Subject: Benchtop liquid-handling robot

Hello,

We support small biology labs that still do their repeat pipetting by hand. We need a benchtop liquid-handling robot arm. It should pick up a fresh tip, draw liquid from a tube, put it into a dish and throw the tip away. We expect to place about 20 a year.

It has to work with labware we already buy:
- a rack of 96 tips of 200 µl, 12 x 8 at 9 mm pitch, on a foot of 114 x 76 mm; the tips' mouths are 5.6 mm wide
- four 1.5 ml microtubes, 10.8 mm across
- a Petri dish, 148 mm across and 25 mm high
- a 250 ml beaker for used tips, 70 mm across and 95 mm high

Every tip in the rack must be usable. Volumes run from 10 to 200 µl, set in steps of 0.5 µl. The tip should come within 1 mm of where it is sent. Seating a tip takes 10 N, and so does pushing one off. A full transfer with a new tip should take no more than 30 s. Some labs will fit other tools, up to 0.5 kg, at 320 mm from the arm's turning axis.

The robot may cover 500 x 350 mm of bench. In work, moving parts may swing 150 mm past the left and rear edges. It stands under a shelf at 600 mm, and one person must be able to carry it, so 8 kg at most.

Staff will teach positions by pushing the arm by hand with the drives off. Power comes from our 12 V, 60 W adapters and commands from a PC over USB. The rooms are dry, at 15 to 30 °C. The robot gets drips and is wiped with mild detergent, never washed down.

Regards

The designer's answer:

**What the labware asks of the arm**

Two loads size the drives: 0.5 kg at 320 mm, and 10 N upward at the nozzle while a tip is seated. The labware sets the heights. Nozzle and tip together hang 152 mm below the wrist. To reach a tube's bottom the wrist must come down to about 168 mm above the bench, and to carry a tip over the beaker's rim it must rise to about 270 mm.

I put the shoulder 281 mm up, on a 163 mm pedestal, so all this work happens between level with the shoulder and 113 mm below it. With the arm straight on the deck, the drop over the beaker would need the forearm to point 18° above level, and its travel ends at level. The pedestal stands in the rear left corner, the pump in front of it and the labware to the right.

**Keeping the motors off the links**

The obvious arm has a motor at each joint. Its shoulder then carries the payload's whole lever: 0.5 kg x 9.81 x 0.307 m = 1.51 N m. An elbow motor of 0.26 kg, 142 mm out, adds 0.36 N m.

I use parallel links instead. Both motors sit at the shoulder. One turns the upper arm (142 mm between pivots), the other turns a 44 mm crank whose rod moves the forearm (159 mm). Two more parallelograms keep the wrist level, and their rods take the tool's moment back to the turret. The shoulder now sees the payload only at the upper arm's length: 0.5 x 9.81 x 0.142 = 0.70 N m. Links and head bring it to about 1.06 N m, and the crank to about 1.0.

A 38 mm long NEMA 17 stepper gives 0.30 N m running, so I need gearing. Staff must be able to push the arm, which rules out a worm. One spur stage of 17 to 93 teeth gives 0.30 x 5.47 x 0.97 = 1.59 N m. Seating a tip takes at most 10 N x 0.142 m = 1.42 N m at the shoulder, even with the arm's weight ignored. At the crank it takes 10 x 0.159 x cos 73° = 0.46 N m at the farthest tip and 0.63 at the nearest.

The base carries no weight in its direction of turning. Bringing 0.5 kg at 0.32 m to 40°/s in 0.1 s takes 0.36 N m. A 34 mm motor on the same gears gives 1.19 N m, which leaves 0.83 for the arm's own inertia and friction.

The gears are module 0.5, so the wheel is only 47 mm across. The tooth force is 1.59 N m / 23.25 mm = 68 N. I estimate 850 MPa on the flanks, so both gears are case-hardened 16MnCr5.

**Finding a 5.6 mm mouth**

The nozzle ends in a 3 mm point, so it finds a mouth from 1.3 mm aside. The gears' 0.03 mm backlash is 0.074°, or 0.37 mm at the farthest tip, 290 mm out. The controller therefore comes to each point from the same side. Each motor slides 0.25 mm either way so that the fitter can set the mesh. In the two shoulder cases a key reaches the motor screws through holes in cheek and wheel, with the case shut.

The turret runs on two 6803 bearings, back to back and preloaded to about 150 N. Seating the farthest tip tilts them with 10 N x 0.29 m = 2.9 N m, and any play there would show at the nozzle. Each arm axis has a 12-bit magnetic encoder. It gives the zero and reads taught positions, while the steppers do the fine positioning.

**Where the pump goes**

A pump on the wrist would keep the air line short, but its motor alone weighs 260 g, and a 60 mm stroke makes a tall head. I stand it on the deck and lead a 4 mm silicone tube along the rods.

The syringe is a 1 ml type with a 4.7 mm bore, or 17.3 µl per mm. An 8 mm lead gives 0.69 µl per full motor step, which is too coarse, and 0.022 µl at 32 microsteps. A 12 mm bore would give 4.5 µl per full step. The barrel rides on the carriage and the plunger is anchored at the foot. Play at either end would be lost volume, so both are clamped by screws.

The carriage runs on four V-wheels inside a 250 mm length of standard 40 x 80 C-beam, two of them on eccentrics that take up the play. The space above the carriage lets the tube bow through the stroke.

**Throwing the tip off**

A micro servo turns a disc with a helical ramp, which pushes a sleeve down 5 mm in a quarter turn. Tip and return spring together ask about 14.5 N, so the torque is 14.5 N x 5 mm / 1.57 = 0.046 N m before friction, against 0.2 rated. A ball bearing on the sleeve's finger rolls on the ramp. The whole head hangs on a V-shaped tongue and one thumb screw, so other tools change quickly.

**Making twenty a year**

No tooling pays at this number. Links, gear cases and housing are milled from 6061, with inside corners that a cutter can leave, then anodised. Drum, hub, pillars and collars are turned. Simple aluminium plates without pockets, such as the motor shelf, are laser-cut. Deck, pedestal and tube block are cast acrylic. The head's holders, the syringe's clamps and the stop button's box are printed in PLA, which softens only near 60 °C. It creeps under the clamps' screws, so if syringe or plunger work loose in a test, their clamps must be aluminium. Motors, servo, bearings, lead screw, syringe, pipette shaft and stop button are bought.

**Leads, assembly and service**

Nineteen wires rise through the turntable in a printed duct, gripped at the duct's foot and at the main board, with a free bow between. A pin in a groove stops the turret just past 90° each way, before it can strain them. The servo's lead runs in channels in both links.

The arm's links are joined first, then the two gear cases with their rods, then turntable and hub. The turret drops into the drum, and the base motor and main board follow from below. With the bottom cover off, every plug on the main board is in view. Three toe clamps hold the arm to the pedestal, so it lifts off whole.

**Check against the brief**

- Bench area: met, about 475 x 325 mm over the pump's lead, which bows some 40 mm past the deck's left edge, and the arm's motors, which turn up to 15 mm past the rear. In work the elbow swings up to 80 mm past the left edge and 60 mm past the rear. No labware lies to the rear, and at the base's stop the head would reach some 300 mm past the edge. The controller therefore lets the base turn no more than 20° from straight right toward the rear, where the head reaches some 65 mm past it.
- Height: met, about 480 mm with the upper arm upright.
- Mass: met by estimate at 6.7 of 8 kg without the brake; to be weighed with it.
- All 96 tips: met, but barely. At the nearest one the forearm stands at -113° of its -115°, and the wrist clears the pedestal by about 3 mm.
- Tubes: met, 314 mm out at most. Dish: met, but its far wall lies right at the pipette's 359 mm limit, with no reserve. Beaker: only its near side is in reach, which is enough for dropping tips 9 mm inside its wall.
- 0.5 kg at 320 mm: met as modelled, 1.06 of 1.59 N m at the shoulder. To be tested again with the brake that the arm still needs against falling: its drag in lifting must fit into the 0.53 N m left.
- 10 N to seat a tip: met on torque as modelled, 1.42 of 1.59 N m. The brake's drag in lowering must fit into the 0.17 N m left plus the arm's weight. 10 N to push one off: met on torque, 0.046 of 0.2 N m.
- Within 1 mm: to be tested. The encoders may be off by 1°, or 6 mm at 359 mm, so each must first be mapped against its motor's steps.
- 10 to 200 µl in steps of 0.5 µl: met as a command. 200 µl takes 12 of the 60 mm stroke, and a step is 23 microsteps. The delivered volume is to be tested by weighing, since the long tube holds several hundred µl of springy air.
- 30 s a transfer: about 15 s by adding up the moves at 40°/s; to be timed.
- Teaching by hand: missed until the fall is braked. As modelled, low gearing and no brakes let the arm be pushed. The price is that the arm sinks when power goes, and with a 0.5 kg tool it can come down on a hand. Its fall must be braked without power, even with that tool, and the arm left free for teaching; how fast it still sinks, and how much stiffer it is to push, has to be tested. The kind of brake has to be worked out first, for shoulder and crank: plain friction that holds the shoulder's 1.06 N m would ask 2.12 N m in lifting, and the motor gives 1.59.
- 12 V, 60 W: met, 4 A at most, so 48 W. USB: met.
- Drips and wiping: missed until the vents have hoods, then to be tested. The bearings have shields but no seals, and the housing's vents must stay clear of spills. The vents still need hoods, and the bearings seals if wiping wets them.
- 15 to 30 °C: to be tested. I estimate that base and turret warm up by 11 K in pipetting. With 0.5 kg at full reach, moving half of the time, the turret may rise by 25 K, to 55 °C; if that is too hot to push, the controller must add rests.

Two more weak spots stay open. The ejector disc hangs on the servo's output alone, and 14.5 N at 21.5 mm tilts it with 0.31 N m. If the servo's maker doesn't allow that, the disc needs a support roller. The pump has no home switch and finds its zero by stalling gently on a pin. If that zero wanders in tests, a switch must go in. 
The power button sits under the swinging arm motors, so it can't serve as an emergency stop. A latching stop button therefore breaks the 12 V lead. It stands in a yellow box on the deck's front left corner, in front of the pump, where the user reaches it without passing the arm. It faces up, so that a blow can't push the robot along the bench. Its leads run along the deck's left edge to the jack and, like the adapter's, aren't drawn. Pressing it also lets the arm sink, so it doesn't replace the brake. Releasing it must move nothing: the controller waits for a new command from the PC, even before the pump finds its zero.

The model that follows doesn't have the brake against falling or the vents' hoods yet. Both must be in before I release it.

design.py (build123d, millimetres) builds the pieces and their assembly, and ends with product, the parts list, where each made piece names the folder of its shop programs. Its other words: bodies: what moves as one, the first standing still; joins: how the copies of a body hold; joints: a tree, each at 0 in the pose drawn; stops: copies that meet at the end of a range; loops: pins that close a linkage; couples: gears, screws, belts and cables; followers: pushed along until they touch; springs: their two ends; cables: drawn only; order: each copy with the way it comes from, and how far; show: about six seconds of the product at work; yearly: how many are made in a year; spec: the ratings, loads, sizes and flows of such a product; drives: what moves each axis; tools: tool points with their payload; unit: two parts of one bought reducer or screw. Part 1 of 4:

FILE: design.py
"""Pipetting robot: a four-axis parallel-link arm on a pedestal, a syringe pump on a screw slide, and a deck of labware."""
import math
from collections import namedtuple

from build123d import *


def polar(length, angle, start=(0, 0)):
    return (start[0] + length * math.cos(math.radians(angle)), start[1] + length * math.sin(math.radians(angle)))


def pair(x, y):
    return [(x, -y), (x, y)]


def four(x, y, about=0):
    return pair(about - x, y) + pair(about + x, y)


# Threads and fits
PITCH = {2: 0.4, 2.5: 0.45, 3: 0.5, 4: 0.7, 5: 0.8, 8: 1.0, 22: 1.5}
CLEAR = {2: 2.4, 2.5: 2.9, 3: 3.4, 4: 4.5, 5: 5.5}
LEAD = 0.3  # lead-in chamfer of seats and shaft ends
EDGE_BREAK = 0.3  # on the mouths of openings that a hand meets
SLIP = 0.04  # comes off the shaft of a slip fit
PRESS = 0.01  # comes off the seat of a bearing's outer ring, M7
LOCATE = 0.02  # play of a bonded bore
CLAMP = 0.2  # a pivot's shoulder is so much shorter than what it carries, so that the screw clamps the inner rings
NEMA, NEMA_HOLES, NEMA_THREAD, NEMA_PILOT, MOTOR_SHAFT, SHAFT_FLAT = 42, 31, 4.5, 22, 5, 2  # NEMA 17 face
LOW_HEAD_D, LOW_HEAD_H = 8.5, 1.5

# Deck and pedestal
FOOT_D, FOOT_H, FOOT_INSET = 20, 4, 20
DECK_L, DECK_W, DECK_T = 432, 310, 6
DECK_Z = FOOT_H + DECK_T
ARM_X, ARM_Y = 51, 242
PEDESTAL_L, PEDESTAL_W, PEDESTAL_H, PANEL_T = 118, 130, 163, 12
WALL_H, PEDESTAL_Z = PEDESTAL_H - PANEL_T, DECK_Z + PEDESTAL_H
PEDESTAL_SCREW_X, PEDESTAL_SINK_D, PEDESTAL_SINK = PEDESTAL_L / 2 - 9, 8, 4.5
PEDESTAL_SCREWS = four(PEDESTAL_SCREW_X, (PEDESTAL_W - PANEL_T) / 2, PEDESTAL_L / 2)
STRIP_L, STRIP_W, STRIP_H, STRIP_SLOT, STRIP_TOE, STRIP_GAP, STRIP_RELIEF = 56, 10, 4.5, 46, 2, 0.2, 0.3
STRIP_SCREW_L, STRIP_WASHER_T, STRIP_NUT, STRIP_NUT_ROOF, NUT_POCKET_L = 14, 0.5, (4, 7, 3.2), 4.5, 12  # each strip's screw runs in a nut in the pedestal's top

# Labware
RACK_AT = (182, 46)
RACK_L, RACK_W, RACK_H, RACK_WALL = 122, 84, 32, 1.5
RACK_FOOT_L, RACK_FOOT_W, RACK_FOOT_R, RACK_FOOT_H, NEST_DEPTH, NEST_PLAY = 114, 76, 3.5, 2, 1.5, 0.1  # the rack's stacking foot drops into a nest in the deck
RACK_Z = DECK_Z - NEST_DEPTH + RACK_FOOT_H
TRAY_L, TRAY_W, TRAY_H, GRID_T, TIP_PITCH = 114, 77, 41, 1.5, 9  # 96 places, ANSI/SLAS pitch
HINGE_X, HINGE_W = 39, 21
TIP_ROWS = {2: (2, 2), 3: (2, 4), 4: (2, 5), 5: (2, 5), 6: (2, 5), 7: (1, 5), 8: (3, 5), 9: (0, 5), 10: (0, 3)}  # column: first and last row
TIP_L, TIP_COLLAR, TIP_D, TIP_MOUTH_D, TIP_TAPER, TIP_DROP = 51, 17, 6.8, 5.6, 0.4, 95
BLOCK_AT, BLOCK_W, BLOCK_L, BLOCK_H, BLOCK_PLATE, BLOCK_END = (284, 61), 29, 92, 27, 7, 8
BLOCK_PIN_D, BLOCK_PIN_L, BLOCK_PINS = 4, 10, pair(0, 41)  # the block drops over two pins in the deck
VIAL_D, VIAL_L, VIAL_POINT_D, VIAL_CONE, VIAL_PITCH = 10.8, 40, 3.6, 18, 20  # 1.5 ml microtube
VIAL_SEAT_D = 5.5  # centres the tube's cone in the block's lower plate
VIAL_Z = DECK_Z + BLOCK_PLATE - VIAL_CONE * (VIAL_SEAT_D - VIAL_POINT_D) / (VIAL_D - VIAL_POINT_D)
VIAL_SPOTS = [(0, (k - 1.5) * VIAL_PITCH) for k in range(4)]
DISH_AT, DISH_D, DISH_H = (336, 208), 148, 25
BEAKER_AT, BEAKER_D, BEAKER_H = (386, 59), 70, 95
GLASS_T, PIN_D, PIN_PLAY, PIN_START = 2, 6, 1.5, 185
DISH_PINS = [polar((DISH_D + PIN_D) / 2 + PIN_PLAY, PIN_START + 120 * k, DISH_AT) for k in range(3)]
BEAKER_PINS = [polar((BEAKER_D + PIN_D) / 2 + PIN_PLAY, PIN_START + 120 * k, BEAKER_AT) for k in range(3)]

# Gear stage of the three arm axes, 5.47 to 1
MODULE, PINION_TEETH, WHEEL_TEETH, SHIFT = 0.5, 17, 93, 0.5  # the pinion's profile is shifted out, the wheel's in
BACKLASH = 0.03  # of the pair, half off each gear: 0.074 degrees at the joint; the controller comes to each point from the same side
MESH_SET, MESH_SCREW_D, KEY_HOLE_D = 0.25, 3.6, 2.8  # each motor slides so far either way; the fitter locks it with 0.01 of backlash at the tightest place of a turn
RATIO, GEAR_CENTRES, GEAR_EFFICIENCY = WHEEL_TEETH / PINION_TEETH, MODULE * (PINION_TEETH + WHEEL_TEETH) / 2, 0.97
GEAR_CASE, PINION_HRC, WHEEL_HRC = 0.2 * MODULE, 60, 58  # both gears are case-hardened, for 850 MPa on the flanks at the rated torque
GEAR_STOCK = 0.3 * GEAR_CASE  # ground off the wheel's lands and the pinion's ends after hardening; the D-bores stay as broached and are bonded on their shafts
PINION_W, PINION_BORE, PINION_FLAT, PINION_PILOT = 5.5, MOTOR_SHAFT + LOCATE, SHAFT_FLAT + LOCATE / 2, 3.9
WHEEL_W, WHEEL_LAND, WHEEL_LAND_D, WHEEL_BORE, WHEEL_FLAT = 5.5, 0.5, 12.4, 10, 4.2
WHEEL_HOLES, WHEEL_HOLE_D, WHEEL_HOLE_R, WHEEL_SEAT_R = 6, 9, 13.5, (WHEEL_BORE - LOCATE) / 2
Stepper = namedtuple("Stepper", "length shaft flat amps ohms holding")  # holding: N m
BASE_STEPPER, ARM_STEPPER, PUMP_STEPPER = Stepper(34, 11.5, PINION_W - LEAD, 1.0, 4.2, 0.3), Stepper(38, 11, PINION_W - LEAD, 1.0, 4.5, 0.4), Stepper(38, 24, 15, 1.5, 2.3, 0.4)
STEPPERS, RUNNING = [BASE_STEPPER, ARM_STEPPER, ARM_STEPPER], 0.75  # share of the holding torque that is left in motion
MOTOR_TAB_Z, MOTOR_TAB_T, MOTOR_SCREW_SINK, PLUG_H = 2, 1.6, 2, 8  # the tab's height is from the motor's back
MAGNET_D, MAGNET_H = 5, 2

# Base
BASE_W, BASE_CORNER, BASE_H, BASE_WALL, BASE_TOP, BASE_POST, BASE_INSIDE_R = 108, 14, 44, 3, 4, 19, 9
COVER_T, COVER_PILOT, COVER_FLOOR, COVER_LIP = 3, 1, 2, 1.5
BASE_Z = PEDESTAL_Z + COVER_T
BASE_SCREWS = four(44.2, 44.2)
BASE_DOWELS, BASE_DOWEL_D, BASE_DOWEL_L, BASE_DOWEL_SEAT = [(39, -49), (-39, 49)], 4, 16, 7  # from the housing through its cover into the pedestal
VENTS, VENT_PITCH, VENT_W, INLET_Z, INLET_H, OUTLET_Z, OUTLET_H = 7, 7, 4, 9, 10, 29, 14  # air comes in under the board at the far side and leaves over it at the back
STRIP_R = BASE_W / 2 + STRIP_GAP + STRIP_W / 2
STRIPS = [(-90, 4, -18), (0, 0, 0), (90, -4, 18)]  # side, shift along it, place of the screw in the slot
STRIP_SCREWS = [polar(shift + screw, turn + 90, polar(STRIP_R, turn)) for turn, shift, screw in STRIPS]
BUTTON_AT, BUTTON_THREAD = (-43, -26), 8
PORT_X, PORT_Z, PORT_W, PORT_H = -13.5, 27, 13, 7
DRUM_D, DRUM_H, DRUM_SPIGOT_D, DRUM_SPIGOT_H, DRUM_ROOM_D, DRUM_ROOM_H = 84, 19, 72, 2, 69, 7
DRUM_Z = BASE_Z + BASE_H
DRUM_SCREW_R = 38.7
PLATE_SCREWS = [polar(DRUM_SCREW_R, a) for a in (-60, -42, 42, 60)]
PLATE_DOWELS = [polar(DRUM_SCREW_R, a) for a in (-51, 51)]
DRUM_SCREWS = [polar(DRUM_SCREW_R, a) for a in (-150, 150)]
LOOM_R, LOOM_D, LOOM_SWEEP = 28.5, 7, 198  # way of the leads through the slewing joint
BUNDLE_D, WRAP_D = 4.6, 7.4  # at the bush and at the tie the 19 wires are wound with tape, which these squeeze to LOOM_D
DUCT_W, DUCT_L, DUCT_WALL, DUCT_PLAY, DUCT_FLANGE_L, DUCT_FLANGE_T, DUCT_TONGUE, TIE_W = 9, 16, 1, 0.2, 21, 1.5, 6.5, 2.5
STOP_R, STOP_D, STOP_L, STOP_DEPTH, STOP_SWEEP = 18.5, 5, 12, 3.5, 182  # pin and groove that stop the turret before it shears its leads
SLEW_BEARING, SLEW_LAND_D, SLEW_PRESS = (17, 26, 5), 19.6, 0.015  # two 6803 of clearance C3, back to back in N7 seats
SLEW_PLAY, SLEW_PRELOAD = 0.075, 0.015  # end play of the pair as pressed in, and how much further the hub nut draws the inner rings together: about 150 N
HUB_D, HUB_T, HUB_GAP, TURNTABLE_T, RIB_H = 70, 8, 1, 7.5, 1.5
HUB_Z = DRUM_Z + DRUM_H
HUB_JOURNAL_L, HUB_WASHER_T, HUB_NUT_H = DRUM_H - DRUM_ROOM_H, 2, 4
SLEW_SPACER_L = HUB_JOURNAL_L - 2 * SLEW_BEARING[2]
SLEW_LIP_L = SLEW_SPACER_L + SLEW_PLAY + SLEW_PRELOAD
SLEW_LIP_Z = DRUM_H - SLEW_BEARING[2] - SLEW_LIP_L
HUB_L = HUB_JOURNAL_L + HUB_WASHER_T + WHEEL_W + HUB_NUT_H
TURNTABLE_Z = HUB_Z + HUB_GAP + HUB_T
TURRET_SCREW_X, TURRET_SCREW_Y, GROOVE_X, GROOVE_W, GROOVE_DEPTH = 17, 23, 8, 5, 4.5
TURRET_SCREWS, TURRET_DOWELS = four(TURRET_SCREW_X, TURRET_SCREW_Y), pair(0, TURRET_SCREW_Y)
DRIVE_PLATE_T = 3
DRIVE_PLATE_Z = DRUM_Z - BASE_TOP - DRIVE_PLATE_T

# Boards; the main board hangs in the housing with its parts down, so that its y runs toward the viewer
BOARD_W, BOARD_CORNER, BOARD_T, BOARD_NOTCH_X, BOARD_NOTCH_W, LEAD_NOTCH_W, LEAD_NOTCH_DEPTH = 99, 18, 1.6, -3, 46, 14, 5
BOARD_Z = BASE_Z + 16
BOARD_FACE = BOARD_Z - BOARD_T
BOARD_SCREWS, BOARD_LAND_D = [*pair(-33, 37), *pair(14, 43)], 7
LEDGE_X, LEDGE_Y, REAR_LEDGE_X, REAR_LEDGE_Y = -2, 38, -28, 33
PAD_L, PAD_W, PAD_T, PAD_GAP = 10, 8, 0.5, 0.4  # thermal pads between the ledges and the board, behind each driver
DRIVER_X, DRIVER_Y, MOTOR_SOCKET_Y = (3, 25), 42, 26.5
DRIVERS = dict(zip(("base", "pump", "shoulder", "crank"), [spot for x in DRIVER_X for spot in pair(x, DRIVER_Y)]))
BUSH_X, BUSH_D, BUSH_H, BUSH_NECK = -13, 12.7, 5, 4
WRAP_L = BUSH_H + BUSH_NECK
JACK_Y, USB_Y, PUMP_SOCKET_Y, PUMP_PLUG_L = -21, -4, 15, 16
REAR_WINDOWS = [(JACK_Y, 6.5, 12, 12), (USB_Y, 2, 13, 9), (PUMP_SOCKET_Y, 3.2, 15, 8)]  # y, distance from the board's face, width, height
# Each kind of lead has a plug of its own: JST series, poles, place, turn
BOARD_SOCKETS = {**{f"{axis} motor": ("PH", 4, (DRIVERS[axis][0], math.copysign(MOTOR_SOCKET_Y, DRIVERS[axis][1])), math.copysign(90, -DRIVERS[axis][1])) for axis in ("base", "shoulder", "crank")},
                 "base encoder": ("ZH", 4, (-7, 15), 0), "shoulder encoder": ("ZH", 4, (-7, -15), 0), "crank encoder": ("ZH", 4, (-14, 15), 0),
                 "servo": ("PH", 3, (-14, -15), 0), "port": ("PH", 5, (-13, 35), 0), "switch": ("PH", 2, (-21, 37), 0)}
JST = {"PH": (2, 4.5, 3.9, PLUG_H), "ZH": (1.5, 3.5, 3, 5.6)}  # pitch, depth, width beyond the end poles, height when mated
ENCODER_BACK, ENCODER_FRONT, BASE_ENCODER_FRONT, ENCODER_W, ENCODER_T, ENCODER_WELL = 3.8, 21, 16, 26, 1, 13
ENCODER_SCREWS, ENCODER_SOCKET_BACK, ENCODER_PLUG_L = pair(8, 9.8), 5, 6.3

# Turret; w is measured from the arm's middle plane toward the viewer
SHOULDER_AHEAD, CASE_HALF, CASE_FRONT, CASE_R = 13, 25.5, 25, 5
SHOULDER = (ARM_X + SHOULDER_AHEAD, TURNTABLE_Z + TURNTABLE_T + CASE_HALF)
CASE_BACK, CASE_STEP, CASE_NECK, CASE_HEEL = -GEAR_CENTRES - NEMA / 2, -9, -15, -36
CHEEK_W, CHEEK_T, CHEEK_WALL, CHEEK_RELIEF_X, CHEEK_RELIEF = 20, 11.5, 6, -34, 1.5
WHEEL_ROOM_D, PINION_ROOM_D = 47.7, 14
LID_W, LID_T, LID_BOX_T, LID_BOX_X, LID_SHELF, LID_FLOOR = CHEEK_W + CHEEK_T, 6, 12, -6, 9.2, 6
LID_SCREWS, LID_SCREW_SINK, LID_DOWELS = [*pair(20.5, 21), *pair(-42, 7)], 4.8, pair(15, 22)
MOTOR_SCREWS = four(NEMA_HOLES / 2, NEMA_HOLES / 2, -GEAR_CENTRES)
CAP_L, CAP_W, CAP_T, CAP_X, CAP_EDGE = 28.5, 42, 2, 8.75, 0.5
CAP_SCREWS = four(10.5, 17, CAP_X)
INNER_BEARING, OUTER_BEARING = (10, 19, 5), (8, 16, 5)  # 6800 and 688
FLANGE_W, FLANGE_D, FLANGE_T, STUB_L, SHAFT_TIP = 15, 25, 4.5, 7.5, 1.8
FLANGE_SCREWS, ARM_SCREW_SINK = [polar(8.5, 45 + 90 * k) for k in range(4)], 5.8
ARM_BEARING = (4, 9, 4)  # 684
STUB_JOURNAL_R = (ARM_BEARING[0] - LOCATE) / 2  # the stub's end slides into the 684 and is bonded there, so that no force goes through the balls
SHAFT_SEAT = CHEEK_W + CHEEK_WALL - INNER_BEARING[2] - FLANGE_W
SHAFT_L = LID_W + OUTER_BEARING[2] + SHAFT_TIP - FLANGE_W

# Linkage
UPPER_L, UPPER_ANGLE, FORE_L, FORE_ANGLE = 142, 130, 159, -40
FORE_HIGHEST, FORE_LOWEST = 0, -115
CRANK_L, CRANK_ANGLE, REAR_L, REAR_ANGLE, FRONT_L, FRONT_ANGLE = 44, 143.5, 40, 154, 39, 45
ELBOW = polar(UPPER_L, UPPER_ANGLE, SHOULDER)
WRIST = polar(FORE_L, FORE_ANGLE, ELBOW)
CRANK_PIN, TAIL_PIN = polar(CRANK_L, CRANK_ANGLE, SHOULDER), polar(CRANK_L, CRANK_ANGLE, ELBOW)
REAR_FOOT, REAR_TOP = polar(REAR_L, REAR_ANGLE, SHOULDER), polar(REAR_L, REAR_ANGLE, ELBOW)
FRONT_TOP, FRONT_FOOT = polar(FRONT_L, FRONT_ANGLE, ELBOW), polar(FRONT_L, FRONT_ANGLE, WRIST)
PIVOT_BEARING, PIVOT_FLANGE_D, PIVOT_FLANGE = (4, 8, 3), 9.2, 0.6  # MF84ZZ
INNER_SEAT, OUTER_SEAT, ARM_SEAT, PIVOT_SEAT = (size[1] - PRESS for size in (INNER_BEARING, OUTER_BEARING, ARM_BEARING, PIVOT_BEARING))
LAND_D, LAND_H, BOSS_D, PIVOT_THREAD_L = 5.6, 1.2, 9, 4
LINK_T, ROD_W, EYE_D = 3, 8, 12
CRANK_W, TRIANGLE_W = FLANGE_W - LINK_T, -9
TRIANGLE_HUB_D, TRIANGLE_HUB_H, ELBOW_SHIM_T = 11, 3, 0.5  # a pair of bearings takes the tilt from the rods
DRIVE_ROD_W = FLANGE_W + LAND_H - PIVOT_FLANGE
LEVEL_ROD_W = TRIANGLE_W - LINK_T - LAND_H + PIVOT_FLANGE
ANCHOR_REACH = CHEEK_W + LEVEL_ROD_W - LINK_T + PIVOT_FLANGE
UPPER_HALF, NECK_HALF, ELBOW_D, UPPER_WALL, FORK_HALF, FORK_DEPTH = 11.5, 8, 16, 2.5, 5.8, 20
NEAR_RAMP, FAR_RAMP, CHANNEL_START, CHANNEL_FLOOR = (108, 122), (96, 106), 17, -6.5
FORE_HALF, FORE_TILT, FORE_TOP, FORE_BOTTOM, FORE_WALL, FORE_EDGE = 7, 6, 22, 8.5, 2, 0.5
FORE_END, FORE_TAIL = polar(FORE_L, FORE_TILT), polar(CRANK_L, CRANK_ANGLE - FORE_ANGLE + FORE_TILT)
FORE_BACK = [(-19, FORE_BOTTOM + 3), (-32, FORE_TOP - 7.5), (-25, FORE_TOP)]
FORE_CHANNEL, LUG_HALF, LUG_D, LUG_SLOT, LUG_SLOT_TOP, LUG_SLOT_X = (12, 146), 5, 13, 5, 12.5, -15
AXLE_HOLE, ELBOW_SPACER_D = PIVOT_BEARING[0] + 0.02, 6  # the elbow's axle runs through fork, lug and triangle; a spacer keeps the lug's ears apart
TAIL_HALF, TAIL_W, POST_D = 3, 5.5, 8
POST_L = DRIVE_ROD_W + PIVOT_FLANGE - TAIL_HALF
STRAP_X, STRAP_W, STRAP_T, LEAD_CLIPS = 72, 18, 1.5, (48, 84)
CLIP_L, CLIP_HALF, CLIP_TUBE, TUBE_D = 3.5, 2.8, 8, 4
DRIVE_CLIPS, FRONT_CLIPS = (42, 120), (33, 139)

# Wrist and pipette head, from the wrist pivot
WRIST_HALF, WRIST_FORK, WRIST_FORK_X, WRIST_FRONT, WRIST_TOP, WRIST_BOTTOM = 10, 7.8, 14, 44, 5, -24
UPRIGHT_GAP = 0.5  # the forearm passes beside the upright when it is steep
UPRIGHT_T = WRIST_HALF - FORE_HALF - UPRIGHT_GAP
TONGUE_L, TONGUE_Z, THUMB_X = 18, -15.5, 30.5
SOCKET_R, SOCKET_SPREAD, TONGUE_W, TONGUE_RIDGE, TONGUE_DROP = 3.2, 3.4, 11, 5, 2.8  # the thumb screw presses the tongue up into a V of 90 degrees
V_APEX = SOCKET_SPREAD + SOCKET_R * math.sqrt(2)
WRIST_FORK_R, WRIST_PLUG_X, WRIST_BOSS = 3, 37, PIVOT_FLANGE - LEVEL_ROD_W - WRIST_HALF
HOLDER_L, HOLDER_TOP, HOLDER_H = 35.5, -15, 14
SERVO_X, SERVO_L, SERVO_W, SERVO_BACK, SERVO_TOP, SERVO_EAR, SERVO_EAR_T = 57, 22.5, 12, 5.5, 2.5, 4.5, 2
SERVO_MID = SERVO_X - SERVO_BACK + SERVO_L / 2
SERVO_SCREWS = [(SERVO_MID + s * (SERVO_L / 2 + 2.5), 0) for s in (-1, 1)]
HORN_Z, HORN_T, HORN_SCREW_R, HORN_FLOOR, SPLINE_D = -34.5, 2, 11, 1.2, 4.8
CAM_R, CAM_RIM, CAM_WEB, CAM_FROM, CAM_TO, CAM_DEPTH, EJECT = 23, 6, 3, 20, -127, 4.95, 5  # EJECT: fall of the ramp in a quarter turn
FOLLOWER, FOLLOWER_X, FINGER_W, FINGER_X = (2, 5, 2.5), 77.3, 6, 80.5  # an MR52 bearing at the finger's end rolls on the ramp
FOLLOWER_PIN_D, FOLLOWER_PIN_L, FOLLOWER_HEAD_D, FOLLOWER_HEAD_H, FOLLOWER_LAND_D = FOLLOWER[0] - 0.005, 10, 3, 1, 3.9  # ground to g6; the inner ring slides on, and the head holds it against a land
PIPETTE_X, COLLAR_D, COLLAR_Z, COLLAR_L, COLLAR_SCREW_Z, DOME_H, DOME_SPIGOT_D, DOME_SPIGOT_L = 96, 18.5, -39.5, 31.5, -24, 8, 12, 4
ADAPTER_W, ADAPTER_H, ADAPTER_REACH = 12, 11, 11
RIB_W, RIB_RISE, RIB_GAP = 9, 2, 0.2  # an upright V-rib on the holder keeps the adapter plumb; only its flanks bear
STEM_D, STEM_TOP, SEAT_Z, SEAT_D, NOZZLE_D, NOZZLE_Z, NOZZLE_L = 7, -12, -66, 14.6, 4.8, -101.3, 7
NOZZLE_END_D, NOZZLE_GROOVES = 3, (1.5, 2.9, 4.3)  # the nozzle's point finds a tip's flared mouth from 1.3 aside
SLEEVE_D, SLEEVE_BORE, HEAD_T, HEAD_SPIGOT, WINDOW_W, WINDOW_L, EAR_W, EAR_R = 21.5, 16, 5, 5, 15, 44, 2, 9
TIP_GAP = 1.3  # lets a tip seat on its cone whatever the prints' tolerances
SLEEVE_L = COLLAR_Z - HEAD_T - NOZZLE_Z - TIP_GAP
SPRING_D, SPRING_WIRE, SPRING_FREE, SPRING_COILS = 9.6, 0.6, 26, 5
SPRING_L = COLLAR_Z - HEAD_T - HEAD_SPIGOT - SEAT_Z

# Pump, from the middle of the rail's back
PUMP_Y, RISER_L, RISER_H = 87, 46, 18
CELL, RAIL_W, RAIL_L, CORE_D = 20, 80, 250, 4.2  # C-beam 40 x 80
V_SLOT = [(4.6, 0), (3.15, 1.45), (3.15, 1.8), (5.5, 1.8), (5.5, 3.4), (2.8, 6.1)]  # half width, depth
END_L, END_T, END_SINK, END_SEAT = 50, 12, 2, 7
END_STOP_D, END_STOP_L, END_STOP_H = 4, 10, 3  # the carriage lands on a pin 1.2 before the plunger reaches the barrel's end
RAIL_Z = DECK_Z + RISER_H + END_T
RAIL_TOP = RAIL_Z + RAIL_L
SCREW_X, SCREW_D, SCREW_LEAD, SCREW_PITCH, SCREW_Z, SCREW_L = 30, 8, 8, 2, 32, 291  # Tr8 x 8 (P2)
RAIL_SCREWS = [*pair(10, 10), *pair(30, 30)]
NEMA23_HOLES = 47.14
PILLARS = pair(SCREW_X - NEMA23_HOLES / 2, NEMA23_HOLES / 2)
PILLAR_D, PILLAR_L, SHELF_L, SHELF_W, SHELF_T, MOTOR_LIFT = 10, 40, 54, 78, 3, 3
SHELF_Z = RAIL_TOP + END_T + PILLAR_L
PUMP_MOTOR_Z, PUMP_MOTOR_L = SHELF_Z + SHELF_T + MOTOR_LIFT, PUMP_STEPPER.length
PUMP_MOTOR_SCREWS = four(NEMA_HOLES / 2, NEMA_HOLES / 2, SCREW_X)
COUPLING_D, COUPLING_L, COUPLING_Z, COUPLING_STEP, COUPLING_SCREWS = 14, 30, 309, 14.5, (7.5, 21)
LOCK_D, LOCK_L, SHIM_T = 14, 7, 1
SHIELD_W, SHIELD_T, SHIELD_SCREW_Y = 45, 3, 10
SHIELD_L = RAIL_L + 2 * END_T
CARRIAGE_Z, CARRIAGE_X, CARRIAGE_W, CARRIAGE_H, CARRIAGE_T, CARRIAGE_R = 91.5, 41, 77.5, 75, 6, 3.5
BAR_T, BAR_INSIDE, CORNER, POCKET_W, NUT_SCREW_Y = 9, 23.5, 30, 28, 10
FACE_X, END_STOP_AT = CARRIAGE_X + 2 * CARRIAGE_T + BAR_T, (CARRIAGE_X + CARRIAGE_T / 2, 17)
PUMP_HOME, PUMP_STROKE = RAIL_Z + END_STOP_H + CARRIAGE_H / 2 - CARRIAGE_Z, 60
ROLLER_D, ROLLER_W, ROLLER_FLAT, ROLLER_Y, ECCENTRIC = 15.3, 9, 5.8, 14.1, 0.6  # mini V-wheels, set a little into their slots
ROLLER_BEARING, ECCENTRIC_D, ECCENTRIC_L, SPACER_D = (5, 10, 4), 7.5, 2.5, 9  # MR105
ROLLERS = [(ROLLER_Y, -CORNER), (ROLLER_Y, CORNER), (-ROLLER_Y, -CORNER + ECCENTRIC), (-ROLLER_Y, CORNER + ECCENTRIC)]
ROLLER_SPACER_L = CARRIAGE_X + LOW_HEAD_H - SCREW_X - ROLLER_W / 2
NUT_T, NUT_W, NUT_H, NUT_SPACER_D, SPACER_BORE = 12, 34, 32, 8, 5.1
NUT_SPACER_L = CARRIAGE_X + LOW_HEAD_H - SCREW_X - NUT_T / 2
SYRINGE_X, BARREL_D, BARREL_BORE, BARREL_Z, BARREL_L, GRIP_T, GRIP_W, GRIP_L = 67, 6.6, 4.7, 65, 82, 1.5, 8.6, 17  # 1 ml, Luer slip
BARREL_END, TICKS, TICK_PITCH = BARREL_L - 0.8, 50, 20 / (math.pi * BARREL_BORE ** 2 / 4)  # a tick for each 20 microlitres
PLUNGER_Z, PLUNGER_L, THUMB_D, THUMB_T, NEEDLE_L = 36.5, 97.5, 8.6, 1.2, 38
CLAMP_L, CLAMP_H, CLAMP_T, CLAMP_SCREW, CLAMP_SEAT = 58, 18, 12, 20, 6.5
CLAMP_Z = CARRIAGE_Z - CLAMP_SCREW
GRIP_SCREW_Y, GRIP_SCREW_L, GRIP_NUT_Z, GRIP_NUT_H = 7, 10, 70, 2.4
ANCHOR_W, ANCHOR_H, ANCHOR_L, ANCHOR_SINK = 40, 12.5, 21.5, 2
TIE_X = 60

# Stop button, in a box on the deck's front left corner; its screws pass beside the foot there
HALT_AT, HALT_L, HALT_W, HALT_H, HALT_TOP, HALT_ROOM_L, HALT_ROOM_W = (34, 22), 64, 43, 46, 4, 38, 37
HALT_SCREWS, HALT_THREAD, HALT_NECK, HALT_NUT_D, HALT_NUT_H = [(-25.5, 13), (25.5, -13)], 22, 14, 28, 4

# Feet at the deck's corners, and under pedestal, pump, rack and the middle of the deck
FEET = [(x, DECK_W / 2 + y) for x, y in four(DECK_L / 2 - FOOT_INSET, DECK_W / 2 - FOOT_INSET, DECK_L / 2)]
FOOT_X, FOOT_Y = PEDESTAL_L - FOOT_INSET, 2 * ARM_Y - DECK_W + FOOT_INSET
FEET += [(x, y) for x in (FOOT_INSET, FOOT_X) for y in (PUMP_Y, FOOT_Y)] + [(FOOT_X, DECK_W - FOOT_INSET), RACK_AT, (240, FOOT_Y)]
DECK_BLOCK_PINS = [(BLOCK_AT[0] + x, BLOCK_AT[1] + y) for x, y in BLOCK_PINS]

UP, DOWN, AHEAD, BACK, LEFT, RIGHT = (0, 0, 1), (0, 0, -1), (1, 0, 0), (-1, 0, 0), (0, 1, 0), (0, -1, 0)
ON_BASE = (Align.CENTER, Align.CENTER, Align.MIN)


# ---------------------------------------------------------------- features

def level(z):
    return Plane.XY.offset(z)


def at(spots, z):
    return [(x, y, z) for x, y in spots]


def turned(outline):
    """A body of revolution about Z, from the (radius, z) corners of its section."""
    with BuildPart() as body:
        with BuildSketch(Plane.XZ):
            Polygon(*outline, align=None)
        revolve(axis=Axis.Z)
    return body.part


def holes(points, way, *steps, lead=0):
    """Stepped holes that go in at the points along way; steps are (diameter, depth), lead is the chamfer of the mouth."""
    r = steps[0][0] / 2
    outline, top = [(0, 0)] + [(r + lead, 0)] * bool(lead), lead
    for d, depth in steps:
        outline += [(d / 2, top), (d / 2, depth)]
        top = depth
    cutter = turned(outline + [(0, top)])
    with Locations(*[Plane(p, z_dir=way).location for p in points]):
        add(cutter, mode=Mode.SUBTRACT)


def tapped(points, way, m, depth):
    """Blind threads, with the core drilled three pitches deeper."""
    holes(points, way, (m, depth), (m - PITCH[m], depth + 3 * PITCH[m]))


def countersunk(points, way, m, depth):
    """Clearance holes for ISO 10642 heads."""
    holes(points, way, (CLEAR[m], depth), lead=(2.24 * m - CLEAR[m]) / 2)


def lands(points, way, d=LAND_D, h=LAND_H):
    """Raised seats that touch only a bearing's inner ring."""
    with Locations(*[Plane(p, z_dir=way).location for p in points]):
        Cylinder(d / 2, h, align=ON_BASE)


def barrel(d, length, lead=LEAD):
    """The outside of a round piece with its edges broken."""
    return [(d / 2 - lead, 0), (d / 2, lead), (d / 2, length - lead), (d / 2 - lead, length)]


def tube(d, bore, length, lead=LEAD):
    return [(bore / 2, 0), *barrel(d, length, lead), (bore / 2, length)]


def lever(a, da, b, db):
    """Two circles and their common tangents."""
    span, turn = math.dist(a, b), math.degrees(math.atan2(b[1] - a[1], b[0] - a[0]))
    flank = math.degrees(math.acos((da - db) / 2 / span))
    with BuildSketch() as outline:
        with BuildLine():
            ThreePointArc(polar(da / 2, turn + flank, a), polar(da / 2, turn + 180, a), polar(da / 2, turn - flank, a))
            Line(polar(da / 2, turn - flank, a), polar(db / 2, turn - flank, b))
            ThreePointArc(polar(db / 2, turn - flank, b), polar(db / 2, turn, b), polar(db / 2, turn + flank, b))
            Line(polar(db / 2, turn + flank, b), polar(da / 2, turn + flank, a))
        make_face()
    return outline.sketch


def octagon(width, corner, radius=0):
    with BuildSketch() as outline:
        Rectangle(width, width)
        chamfer(outline.vertices(), corner)
        if radius:
            fillet(outline.vertices(), radius)
    return outline.sketch


def oblong(at, length, width):
    """A slot that lies along Y."""
    with BuildSketch() as outline:
        with Locations(at):
            SlotOverall(length, width, rotation=90)
    return outline.sketch


def corners(sketch, *spots):
    """The vertices of a sketch in work that lie nearest the spots."""
    return [min(sketch.vertices(), key=lambda v: math.dist((v.X, v.Y), spot)) for spot in spots]


def rim(part, z):
    """The outer edges of the largest flat face at that height."""
    return max((f for f in part.faces().filter_by(Plane.XY) if abs(f.center().Z - z) < 1e-4), key=lambda f: f.area).outer_wire().edges()


def gear_outline(teeth, shift):
    """Involute teeth of 20 degrees, the first on +X."""
    pitch_r, pressure = MODULE * teeth / 2, math.radians(20)
    base_r, tip_r, root_r = pitch_r * math.cos(pressure), pitch_r + (1 + shift) * MODULE, pitch_r - (1.25 - shift) * MODULE
    thickness, foot_r = (math.pi / 2 + 2 * shift * math.tan(pressure)) * MODULE - BACKLASH / 2, max(base_r, root_r)
    involute = lambda r: math.tan(a := math.acos(min(base_r / r, 1))) - a
    flank = lambda r, s: polar(r, s * math.degrees(thickness / (2 * pitch_r) + involute(pitch_r) - involute(r)))
    with BuildSketch() as tooth:
        with BuildLine():
            for s in (-1, 1):
                Spline(*[flank(foot_r + (tip_r - foot_r) * (k / 4) ** 2, s) for k in range(5)])
                Polyline(*[flank(r, s) for r in sorted({foot_r, root_r}, reverse=True)], (root_r - MODULE, 0))
            Line(flank(tip_r, -1), flank(tip_r, 1))
        make_face()
    with BuildSketch() as outline:
        Circle(root_r + 0.01)
        with PolarLocations(0, teeth):
            add(tooth.sketch)
    return outline.sketch


# ---------------------------------------------------------------- deck and pedestal

def make_deck():
    with BuildPart() as deck:
        Box(DECK_L, DECK_W, DECK_T, align=Align.MIN)
        holes([(x, ARM_Y + y, 0) for x, y in PEDESTAL_SCREWS], UP, (CLEAR[4], DECK_T))
        holes([(x, PUMP_Y + y, 0) for x, y in PILLARS], UP, (CLEAR[5], DECK_T))
        holes([(HALT_AT[0] + x, HALT_AT[1] + y, 0) for x, y in HALT_SCREWS], UP, (CLEAR[4], DECK_T))
        holes(at(DISH_PINS + BEAKER_PINS, DECK_T), DOWN, (PIN_D + 0.1, DECK_T), lead=LEAD)
        holes(at(DECK_BLOCK_PINS, DECK_T), DOWN, (BLOCK_PIN_D + 0.05, DECK_T), lead=LEAD)
        with BuildSketch(level(DECK_T)):
            with Locations(RACK_AT):
                RectangleRounded(RACK_FOOT_L + 2 * NEST_PLAY, RACK_FOOT_W + 2 * NEST_PLAY, RACK_FOOT_R + NEST_PLAY)
        extrude(amount=-NEST_DEPTH, mode=Mode.SUBTRACT)
    return deck.part


def make_pedestal_side():
    with BuildPart() as wall:
        Box(PEDESTAL_L, WALL_H, PANEL_T, align=ON_BASE)
        for s in (-1, 1):
            tapped([(x, s * WALL_H / 2, PANEL_T / 2) for x in (-PEDESTAL_SCREW_X, PEDESTAL_SCREW_X)], (0, -s, 0), 4, 15)
    return wall.part


def make_pedestal_end():
    with BuildPart() as wall:
        Box(PEDESTAL_W - 2 * PANEL_T, WALL_H, PANEL_T, align=ON_BASE)
    return wall.part


def make_pedestal_top():
    """A hole and a slot take the arm's dowels, so that acrylic and aluminium may grow apart; the strips' nuts lie in pockets underneath"""
    hole, slot = [(ARM_X + x, y) for x, y in BASE_DOWELS]
    with BuildPart() as top:
        Box(PEDESTAL_L, PEDESTAL_W, PANEL_T, align=(Align.MIN, Align.CENTER, Align.MIN))
        holes(at(PEDESTAL_SCREWS, PANEL_T), DOWN, (PEDESTAL_SINK_D, PEDESTAL_SINK), (CLEAR[4], PANEL_T))
        holes([(ARM_X + x, y, PANEL_T) for x, y in STRIP_SCREWS], DOWN, (CLEAR[4], PANEL_T))
        with BuildSketch():
            with Locations(*[Pos(ARM_X + x, y) * Rot(0, 0, turn + 90) for (x, y), (turn, *_) in zip(STRIP_SCREWS, STRIPS)]):
                SlotOverall(NUT_POCKET_L, STRIP_NUT[1] + 0.1)
        extrude(amount=PANEL_T - STRIP_NUT_ROOF, mode=Mode.SUBTRACT)
        holes(at([hole], PANEL_T), DOWN, (BASE_DOWEL_D + LOCATE, PANEL_T), lead=LEAD)
        with BuildSketch():
            SlotCenterPoint(slot, Vector(slot) + (Vector(slot) - Vector(hole)).normalized() / 2, BASE_DOWEL_D + SLIP)
        extrude(amount=PANEL_T, mode=Mode.SUBTRACT)
    return top.part


def make_hold_down_strip():
    """A toe clamp: the heel stands on the pedestal, the toe bears on the lip of the arm's bottom cover."""
    with BuildPart() as strip:
        with BuildSketch():
            RectangleRounded(STRIP_W, STRIP_L, 1.5)
        extrude(amount=STRIP_H)
        with Locations((-STRIP_W / 2, 0, 0)):
            Box(2 * (STRIP_W - 2), STRIP_L, STRIP_RELIEF, align=ON_BASE, mode=Mode.SUBTRACT)
        with Locations((-STRIP_W / 2 - STRIP_TOE, 0, COVER_LIP)):
            Box(STRIP_TOE + 1, STRIP_L - 6, COVER_T - COVER_LIP - 0.2, align=(Align.MIN, Align.CENTER, Align.MIN))
        with BuildSketch():
            SlotOverall(STRIP_SLOT, CLEAR[4], rotation=90)
        extrude(amount=STRIP_H, mode=Mode.SUBTRACT)
    return strip.part


def make_tube_block():
    with BuildPart() as block:
        Box(BLOCK_W, BLOCK_L, BLOCK_H, align=ON_BASE)
        with BuildSketch(Plane.YZ):
            with Locations((0, BLOCK_H / 2)):
                RectangleRounded(BLOCK_L - 2 * BLOCK_END, BLOCK_H - 2 * BLOCK_PLATE, 5.5)
        extrude(amount=BLOCK_W, both=True, mode=Mode.SUBTRACT)
        holes(at(VIAL_SPOTS, BLOCK_H), DOWN, (VIAL_D + 0.2, BLOCK_H / 2), lead=LEAD)
        holes(at(VIAL_SPOTS, 0), UP, (VIAL_SEAT_D, BLOCK_PLATE))
        holes(at(BLOCK_PINS, 0), UP, (BLOCK_PIN_D + 0.1, BLOCK_PIN_L - DECK_T + 1), lead=LEAD)
    return block.part


def make_stop_box():
    """z = 0 stands on the deck. The room is open below, and both leads leave at the left."""
    with BuildPart() as box:
        with BuildSketch():
            RectangleRounded(HALT_L, HALT_W, 5)
        extrude(amount=HALT_H)
        chamfer(rim(box.part, HALT_H), 1)
        with BuildSketch():
            RectangleRounded(HALT_ROOM_L, HALT_ROOM_W, 3)
        extrude(amount=HALT_H - HALT_TOP, mode=Mode.SUBTRACT)
        holes([(0, 0, HALT_H)], DOWN, (HALT_THREAD + 0.3, HALT_TOP))
        holes(at(HALT_SCREWS, 0), UP, (5, 6.5), (CLEAR[4], 12))  # heat-set inserts M4
        holes([(-HALT_L / 2, y, 6) for y in (-14, -6)], AHEAD, (5, HALT_L / 4))
    return box.part


# ---------------------------------------------------------------- base and slewing joint

def make_bottom_cover():
    with BuildPart() as cover:
        extrude(octagon(BASE_W, BASE_CORNER), amount=COVER_T)
        with BuildSketch(level(COVER_T)):
            add(octagon(BASE_W - 2 * BASE_WALL - 0.3, BASE_POST, BASE_INSIDE_R))
        extrude(amount=COVER_PILOT)
        with BuildSketch(level(COVER_FLOOR)):
            add(octagon(BASE_W - 2 * BASE_WALL - 5, BASE_POST - 1, BASE_INSIDE_R))
        extrude(amount=COVER_T, mode=Mode.SUBTRACT)
        with BuildSketch(level(COVER_LIP)):
            for turn, shift, _ in STRIPS:
                with Locations(Rot(0, 0, turn) * Pos(BASE_W / 2 + 3, shift)):
                    RectangleRounded(2 * (STRIP_TOE + 3), STRIP_L + 4, 3.5)
        extrude(amount=COVER_T - COVER_LIP, mode=Mode.SUBTRACT)
        countersunk(at(BASE_SCREWS, 0), UP, 3, COVER_T)
        holes(at(BASE_DOWELS, 0), UP, (CLEAR[BASE_DOWEL_D], COVER_T))
    return cover.part


LEDGE_Z = BOARD_Z + PAD_GAP - BASE_Z
VENT_SPOTS = [(k - VENTS // 2) * VENT_PITCH for k in range(VENTS)]


def make_base_housing():
    """Solid ledges along the walls carry the main board, and take the drivers' heat"""
    wall = BASE_W / 2 - BASE_WALL
    bays = [(-wall, REAR_LEDGE_Y), (REAR_LEDGE_X, wall), (LEDGE_X, wall), (2 * wall - BASE_POST - LEDGE_Y, LEDGE_Y), (wall, wall - BASE_POST)]
    half = [bays[0], (REAR_LEDGE_X, REAR_LEDGE_Y), *bays[1:3], (LEDGE_X, LEDGE_Y), *bays[3:]]
    with BuildPart() as housing:
        extrude(octagon(BASE_W, BASE_CORNER), amount=BASE_H)
        chamfer(rim(housing.part, BASE_H), 0.5)
        extrude(octagon(2 * wall, BASE_POST, BASE_INSIDE_R), amount=LEDGE_Z, mode=Mode.SUBTRACT)
        with BuildSketch(level(LEDGE_Z)) as room:
            Polygon(*[(x, -y) for x, y in half], *half[::-1], align=None)
            fillet(corners(room, *[spot for x, y in bays for spot in pair(x, y)]), BASE_INSIDE_R)
        extrude(amount=BASE_H - BASE_TOP - LEDGE_Z, mode=Mode.SUBTRACT)
        lands(at(BOARD_SCREWS, LEDGE_Z), DOWN, BOARD_LAND_D, PAD_GAP)
        tapped(at(BOARD_SCREWS, BOARD_Z - BASE_Z), UP, 3, 8)
        holes([(0, 0, BASE_H)], DOWN, (DRUM_SPIGOT_D, BASE_TOP), lead=LEAD)
        holes(at(PLATE_SCREWS + PLATE_DOWELS + DRUM_SCREWS, BASE_H), DOWN, (CLEAR[3], BASE_TOP))
        holes(at([BUTTON_AT], BASE_H), DOWN, (BUTTON_THREAD, BASE_TOP))  # M8 x 1
        tapped(at(BASE_SCREWS, 0), UP, 3, 7)
        holes(at(BASE_DOWELS, 0), UP, (BASE_DOWEL_D - PRESS, BASE_DOWEL_SEAT + 0.8), lead=LEAD)
        with BuildSketch(Plane.XZ.offset(BASE_W / 2)):
            with Locations((PORT_X, PORT_Z)):
                RectangleRounded(PORT_W, PORT_H, 1.6)
        extrude(amount=-BASE_WALL - 1, mode=Mode.SUBTRACT)
        with BuildSketch(Plane.YZ.offset(-BASE_W / 2)):  # supply jack, USB and pump socket
            for y, z, w, h in REAR_WINDOWS:
                with Locations((-y, BOARD_FACE - BASE_Z - z)):
                    RectangleRounded(w, h, 2.5)
            with Locations(*[(y, OUTLET_Z) for y in VENT_SPOTS]):
                SlotOverall(OUTLET_H, VENT_W, rotation=90)
        extrude(amount=BASE_WALL, mode=Mode.SUBTRACT)
        with BuildSketch(Plane.XZ.offset(-BASE_W / 2)):
            with Locations(*[(x, INLET_Z) for x in VENT_SPOTS]):
                SlotOverall(INLET_H, VENT_W, rotation=90)
        extrude(amount=BASE_WALL, mode=Mode.SUBTRACT)
        chamfer([edge for side_wall in housing.faces().filter_by(Plane.XY, reverse=True) for mouth in side_wall.inner_wires() for edge in mouth.edges()
                 if max(abs(edge.center().X), abs(edge.center().Y)) > BASE_W / 2 - EDGE_BREAK], EDGE_BREAK)  # port, windows and vents
    return housing.part


SLEW_SEAT_R, SLEW_LIP_R = (SLEW_BEARING[1] - SLEW_PRESS) / 2, SLEW_BEARING[1] / 2 - 1.2
DRUM_OUTSIDE = [(DRUM_SPIGOT_D / 2 - SLIP - LEAD, -DRUM_SPIGOT_H), (DRUM_SPIGOT_D / 2 - SLIP, LEAD - DRUM_SPIGOT_H), (DRUM_SPIGOT_D / 2 - SLIP, 0), (DRUM_D / 2, 0),
                (DRUM_D / 2, DRUM_H - 0.8), (DRUM_D / 2 - 0.8, DRUM_H)]
DRUM_UPPER_SEAT = [(SLEW_SEAT_R + LEAD, DRUM_H), (SLEW_SEAT_R, DRUM_H - LEAD), (SLEW_SEAT_R, DRUM_H - SLEW_BEARING[2]), (SLEW_LIP_R, DRUM_H - SLEW_BEARING[2])]
DRUM_INSIDE = [(DRUM_ROOM_D / 2, -DRUM_SPIGOT_H), (DRUM_ROOM_D / 2, DRUM_ROOM_H), (SLEW_SEAT_R + LEAD, DRUM_ROOM_H), (SLEW_SEAT_R, DRUM_ROOM_H + LEAD),
               (SLEW_SEAT_R, SLEW_LIP_Z), (SLEW_LIP_R, SLEW_LIP_Z)]


def make_drum():
    with BuildPart() as drum:
        add(turned(DRUM_OUTSIDE + DRUM_UPPER_SEAT + DRUM_INSIDE[::-1]))
        with BuildSketch():
            with BuildLine() as sweep_of_leads:
                CenterArc((0, 0), LOOM_R, 180 - LOOM_SWEEP / 2, LOOM_SWEEP)
            SlotArc(sweep_of_leads.wire(), DUCT_W + 1.4)
        extrude(amount=DRUM_H, mode=Mode.SUBTRACT)
        with BuildSketch(level(DRUM_H)):
            with BuildLine() as sweep_of_pin:
                CenterArc((0, 0), STOP_R, -STOP_SWEEP / 2, STOP_SWEEP)
            SlotArc(sweep_of_pin.wire(), STOP_D + 0.6)
        extrude(amount=-STOP_DEPTH, mode=Mode.SUBTRACT)
        tapped(at(PLATE_SCREWS + DRUM_SCREWS, 0), UP, 3, 9)
        holes(at(PLATE_DOWELS, 0), UP, (3 - PRESS, 5.8), lead=LEAD)
    return drum.part


SLEW_SPACER_BORE = SLEW_BEARING[0] + 0.1


def make_slewing_spacer():
    """Shorter than the drum's lip, it sets the bearings' preload and carries the rest of the hub nut's force past the balls. It is ground to suit:
    the gap between the inner rings, measured with the play taken up, less SLEW_PRELOAD"""
    return make_ring(SLEW_SPACER_BORE, SLEW_LAND_D, SLEW_SPACER_L)


HUB_THREAD, HUB_RELIEF_D, HUB_RELIEF_W = 8, 6.6, 1.5  # M8 x 1
HUB_NECK = HUB_NUT_H + HUB_RELIEF_W - HUB_L
HUB_SPINDLE = [(HUB_THREAD / 2 - 0.5, -HUB_L), (HUB_THREAD / 2, 0.5 - HUB_L), (HUB_THREAD / 2, HUB_NECK), (WHEEL_SEAT_R - LEAD, HUB_NECK),
               (WHEEL_SEAT_R, HUB_NECK + LEAD), (WHEEL_SEAT_R, 0.3 - HUB_JOURNAL_L), (SLEW_BEARING[0] / 2 - LEAD, 0.3 - HUB_JOURNAL_L),
               (SLEW_BEARING[0] / 2, 0.3 + LEAD - HUB_JOURNAL_L), (SLEW_BEARING[0] / 2, 0), (SLEW_LAND_D / 2, 0), (SLEW_LAND_D / 2, HUB_GAP), (HUB_D / 2, HUB_GAP)]
HUB_RIM = [(HUB_D / 2, HUB_GAP + HUB_T - 0.5), (HUB_D / 2 - 0.5, HUB_GAP + HUB_T)]

def make_slewing_hub():
    """The spindle runs in two 6803 bearings and ends in a flat for the wheel and an M8 thread for its nut"""
    with BuildPart() as hub:
        add(turned([(0, -HUB_L)] + HUB_SPINDLE + HUB_RIM + [(0, HUB_GAP + HUB_T)]))
        with Locations((0, 0, HUB_NECK - HUB_RELIEF_W)):
            add(make_ring(HUB_RELIEF_D, WHEEL_BORE, HUB_RELIEF_W), mode=Mode.SUBTRACT)
        with Locations((WHEEL_FLAT - LOCATE / 2, 0, -HUB_L)):
            Box(2, WHEEL_BORE, HUB_L - HUB_JOURNAL_L - 1, align=(Align.MIN, Align.CENTER, Align.MIN), mode=Mode.SUBTRACT)
        holes([(0, 0, -HUB_L)], UP, (MAGNET_D + 0.1, MAGNET_H))
        holes(at(TURRET_SCREWS, HUB_GAP), UP, (6, 3), (CLEAR[3], HUB_T))
        holes(at(TURRET_DOWELS, HUB_GAP + HUB_T), DOWN, (3.05, 4.8), lead=LEAD)
        for length, depth in ((DUCT_L, HUB_T), (DUCT_FLANGE_L, DUCT_FLANGE_T)):
            with BuildSketch(level(HUB_GAP + HUB_T)):
                add(oblong((-LOOM_R, 0), length + 2 * DUCT_PLAY, DUCT_W + 2 * DUCT_PLAY))
            extrude(amount=-depth, mode=Mode.SUBTRACT)
        holes([(STOP_R, 0, HUB_GAP)], UP, (STOP_D - PRESS, HUB_T))
    return hub.part


def make_turntable():
    with BuildPart() as table:
        Cylinder(HUB_D / 2, TURNTABLE_T + RIB_H, align=ON_BASE)
        chamfer(rim(table.part, 0), 0.5)
        with Locations(*[(0, s * (CHEEK_W - SLIP + HUB_D / 4), TURNTABLE_T) for s in (-1, 1)]):
            Box(HUB_D, HUB_D / 2, RIB_H, align=ON_BASE, mode=Mode.SUBTRACT)
        with BuildSketch(level(TURNTABLE_T - GROOVE_DEPTH)):  # the motor leads pass under the cheeks
            with Locations((GROOVE_X, 0)):
                Rectangle(GROOVE_W, HUB_D)
            with Locations((-9, 0)):
                RectangleRounded(2 * (GROOVE_X + 9) + GROOVE_W, 30, 5)
            with Locations((-LOOM_R + 2.5, 0)):
                RectangleRounded(DUCT_W + 6, DUCT_L + 2, 5.5)
        extrude(amount=TURNTABLE_T, mode=Mode.SUBTRACT)
        holes(at(TURRET_SCREWS, 0), UP, (CLEAR[3], TURNTABLE_T))
        holes(at(TURRET_DOWELS, TURNTABLE_T), DOWN, (3, TURNTABLE_T), lead=LEAD)
        extrude(oblong((-LOOM_R, 0), DUCT_L + 2 * DUCT_PLAY, DUCT_W + 2 * DUCT_PLAY), amount=TURNTABLE_T, mode=Mode.SUBTRACT)
    return table.part


DUCT_TOP, DUCT_BOTTOM = TURNTABLE_T - GROOVE_DEPTH + 0.6, DRUM_Z - BASE_TOP - TURNTABLE_Z
DUCT_END = DUCT_BOTTOM - DUCT_TONGUE
DUCT_TOE = DUCT_END + DUCT_WALL


def make_loom_duct():
    """z = 0 lies under the turntable. It turns with the turret and leads the wires past the drum's slot and the gear wheel; their plugs pass through it"""
    with BuildPart() as duct:
        with BuildSketch(level(DUCT_BOTTOM)):
            add(oblong((0, 0), DUCT_L, DUCT_W))
        extrude(amount=DUCT_TOP - DUCT_BOTTOM)
        extrude(oblong((0, 0), DUCT_FLANGE_L, DUCT_W), amount=-DUCT_FLANGE_T)
        with BuildSketch(level(DUCT_BOTTOM)):
            add(oblong((0, 0), DUCT_L - 2 * DUCT_WALL, DUCT_W - 2 * DUCT_WALL))
        extrude(amount=DUCT_TOP - DUCT_BOTTOM, mode=Mode.SUBTRACT)
        with BuildSketch(Plane.YZ.offset(-DUCT_W / 2)):  # tongue for the tie, with a toe that keeps it on
            with Locations((0, DUCT_BOTTOM)):
                Rectangle(LOOM_D - 2, DUCT_TONGUE, align=(Align.CENTER, Align.MAX))
                Polygon((-LOOM_D / 2, 0), (0, -LOOM_D / 2), (LOOM_D / 2, 0), align=None)
            with Locations((0, DUCT_TOE)):
                Rectangle(LOOM_D, DUCT_WALL, align=(Align.CENTER, Align.MAX))
        extrude(amount=DUCT_WALL)
    return duct.part


def make_drive_plate():
    """Carries the base motor and its encoder under the top of the housing; it slides on two dowels in the drum to set the mesh, and four screws lock it"""
    half = [(-12, ENCODER_W / 2 + 1), (5, ENCODER_W / 2 + 1), (11, LOOM_R - DUCT_W / 2), (11, LEDGE_Y - 0.5), (23, LEDGE_Y - 0.5), (GEAR_CENTRES + NEMA / 2, NEMA / 2)]
    with BuildPart() as plate:
        with BuildSketch() as outline:
            Polygon(*[(x, -y) for x, y in half], *half[::-1], align=None)
            fillet(outline.vertices(), 3.5)
            with Locations((-10, 0)):
                Rectangle(20, ENCODER_WELL, mode=Mode.SUBTRACT)
            Circle(8.5, mode=Mode.SUBTRACT)
            with Locations(*PLATE_DOWELS):
                SlotCenterToCenter(2 * MESH_SET, 3 + SLIP, mode=Mode.SUBTRACT)
        extrude(amount=DRIVE_PLATE_T)
        holes([(GEAR_CENTRES, 0, DRIVE_PLATE_T)], DOWN, (NEMA_PILOT + LOCATE, DRIVE_PLATE_T))
        countersunk([(-x, y, DRIVE_PLATE_T) for x, y in MOTOR_SCREWS], DOWN, 3, DRIVE_PLATE_T)
        holes(at(PLATE_SCREWS, 0), UP, (MESH_SCREW_D, DRIVE_PLATE_T))
        holes([(-x, y, 0) for x, y in ENCODER_SCREWS], UP, (2, DRIVE_PLATE_T))
    return plate.part


def make_main_board():
    with BuildPart() as board:
        with BuildSketch():
            add(octagon(BOARD_W, BOARD_CORNER))
            with Locations((BOARD_NOTCH_X + BOARD_W / 2, 0)):
                RectangleRounded(BOARD_W, BOARD_NOTCH_W, 2, mode=Mode.SUBTRACT)
            with Locations((PORT_X, BOARD_W / 2)):  # way for the leads of the port and the button
                RectangleRounded(LEAD_NOTCH_W, 2 * LEAD_NOTCH_DEPTH, 2, mode=Mode.SUBTRACT)
        extrude(amount=BOARD_T)
        holes([(BUSH_X, 0, 0)], UP, (BUSH_D, BOARD_T))
        holes(at(BOARD_SCREWS, 0), UP, (3.2, BOARD_T))
    return board.part


def encoder_blank(front):
    with BuildPart() as board:
        with BuildSketch():
            with Locations(((front - ENCODER_BACK) / 2, 0)):
                RectangleRounded(front + ENCODER_BACK, ENCODER_W, 2.5)
        extrude(amount=ENCODER_T)
        holes(at(ENCODER_SCREWS, 0), UP, (2.2, ENCODER_T))
    return board.part


def make_encoder_board():
    return encoder_blank(ENCODER_FRONT)


def make_base_encoder_board():
    """Shorter, so that it and its lead stay inside the circle of the turret's wires."""
    return encoder_blank(BASE_ENCODER_FRONT)


# ---------------------------------------------------------------- gear stages and turret

WHEEL_R, PINION_R = MODULE * (WHEEL_TEETH / 2 + 1 - SHIFT), MODULE * (PINION_TEETH / 2 + 1 + SHIFT)
WHEEL_BLANK = [(WHEEL_LAND_D / 2, 0), (WHEEL_LAND_D / 2, WHEEL_LAND), (WHEEL_R, WHEEL_LAND), (WHEEL_R, WHEEL_W - WHEEL_LAND), (WHEEL_LAND_D / 2, WHEEL_W - WHEEL_LAND), (WHEEL_LAND_D / 2, WHEEL_W)]


def make_pinion():
    """It slides onto the motor's shaft as far as the flat goes; the flat drives it, and retaining compound holds it."""
    with BuildPart() as pinion:
        extrude(gear_outline(PINION_TEETH, SHIFT), amount=PINION_W, dir=UP)
        holes([(0, 0, 0)], UP, (PINION_PILOT, PINION_W), lead=(PINION_BORE - PINION_PILOT) / 2 + LEAD)
        with BuildSketch():
            Circle(PINION_BORE / 2)
            with Locations((0, PINION_FLAT)):
                Rectangle(PINION_BORE, 2, align=(Align.CENTER, Align.MIN), mode=Mode.SUBTRACT)
        extrude(amount=PINION_W, mode=Mode.SUBTRACT)
    return pinion.part


def make_gear_wheel():
    with BuildPart() as wheel:
        with BuildSketch(level(WHEEL_LAND)):
            add(gear_outline(WHEEL_TEETH, -SHIFT))
            with PolarLocations(WHEEL_HOLE_R, WHEEL_HOLES):
                Circle(WHEEL_HOLE_D / 2, mode=Mode.SUBTRACT)
            with Locations(*pair(0, math.hypot(*MOTOR_SCREWS[-1]))):  # way for the key to the motor's front screws
                Circle(KEY_HOLE_D / 2, mode=Mode.SUBTRACT)
        extrude(amount=WHEEL_W - 2 * WHEEL_LAND)
        lands([(0, 0, 0)], UP, WHEEL_LAND_D, WHEEL_W)
        with BuildSketch():
            Circle(WHEEL_BORE / 2)
            with Locations((WHEEL_FLAT, 0)):
                Rectangle(2, WHEEL_BORE, align=(Align.MIN, Align.CENTER), mode=Mode.SUBTRACT)
        extrude(amount=WHEEL_W, mode=Mode.SUBTRACT)
    return wheel.part


SHAFT_WHEEL_START = SHAFT_SEAT + INNER_BEARING[2] - 0.2
SHAFT_WHEEL_END = SHAFT_WHEEL_START + WHEEL_W
SHAFT_GEAR_SIDE = [(OUTER_BEARING[0] / 2 - LEAD, SHAFT_L), (OUTER_BEARING[0] / 2, SHAFT_L - LEAD), (OUTER_BEARING[0] / 2, SHAFT_WHEEL_END), (WHEEL_SEAT_R - LEAD, SHAFT_WHEEL_END),
                   (WHEEL_SEAT_R, SHAFT_WHEEL_END - LEAD), (WHEEL_SEAT_R, SHAFT_WHEEL_START), (INNER_BEARING[0] / 2, SHAFT_WHEEL_START - LEAD), (INNER_BEARING[0] / 2, SHAFT_SEAT),
                   (WHEEL_LAND_D / 2, SHAFT_SEAT), (WHEEL_LAND_D / 2, FLANGE_T), (FLANGE_D / 2, FLANGE_T)]
STUB_JOURNAL_END = ARM_BEARING[2] - STUB_L
SHAFT_ARM_SIDE = [(STUB_JOURNAL_R - LEAD, -STUB_L), (STUB_JOURNAL_R, LEAD - STUB_L), (STUB_JOURNAL_R, STUB_JOURNAL_END), (ARM_BEARING[0] / 2, STUB_JOURNAL_END + LEAD),
                  (ARM_BEARING[0] / 2, 0), (FLANGE_D / 2, 0)]
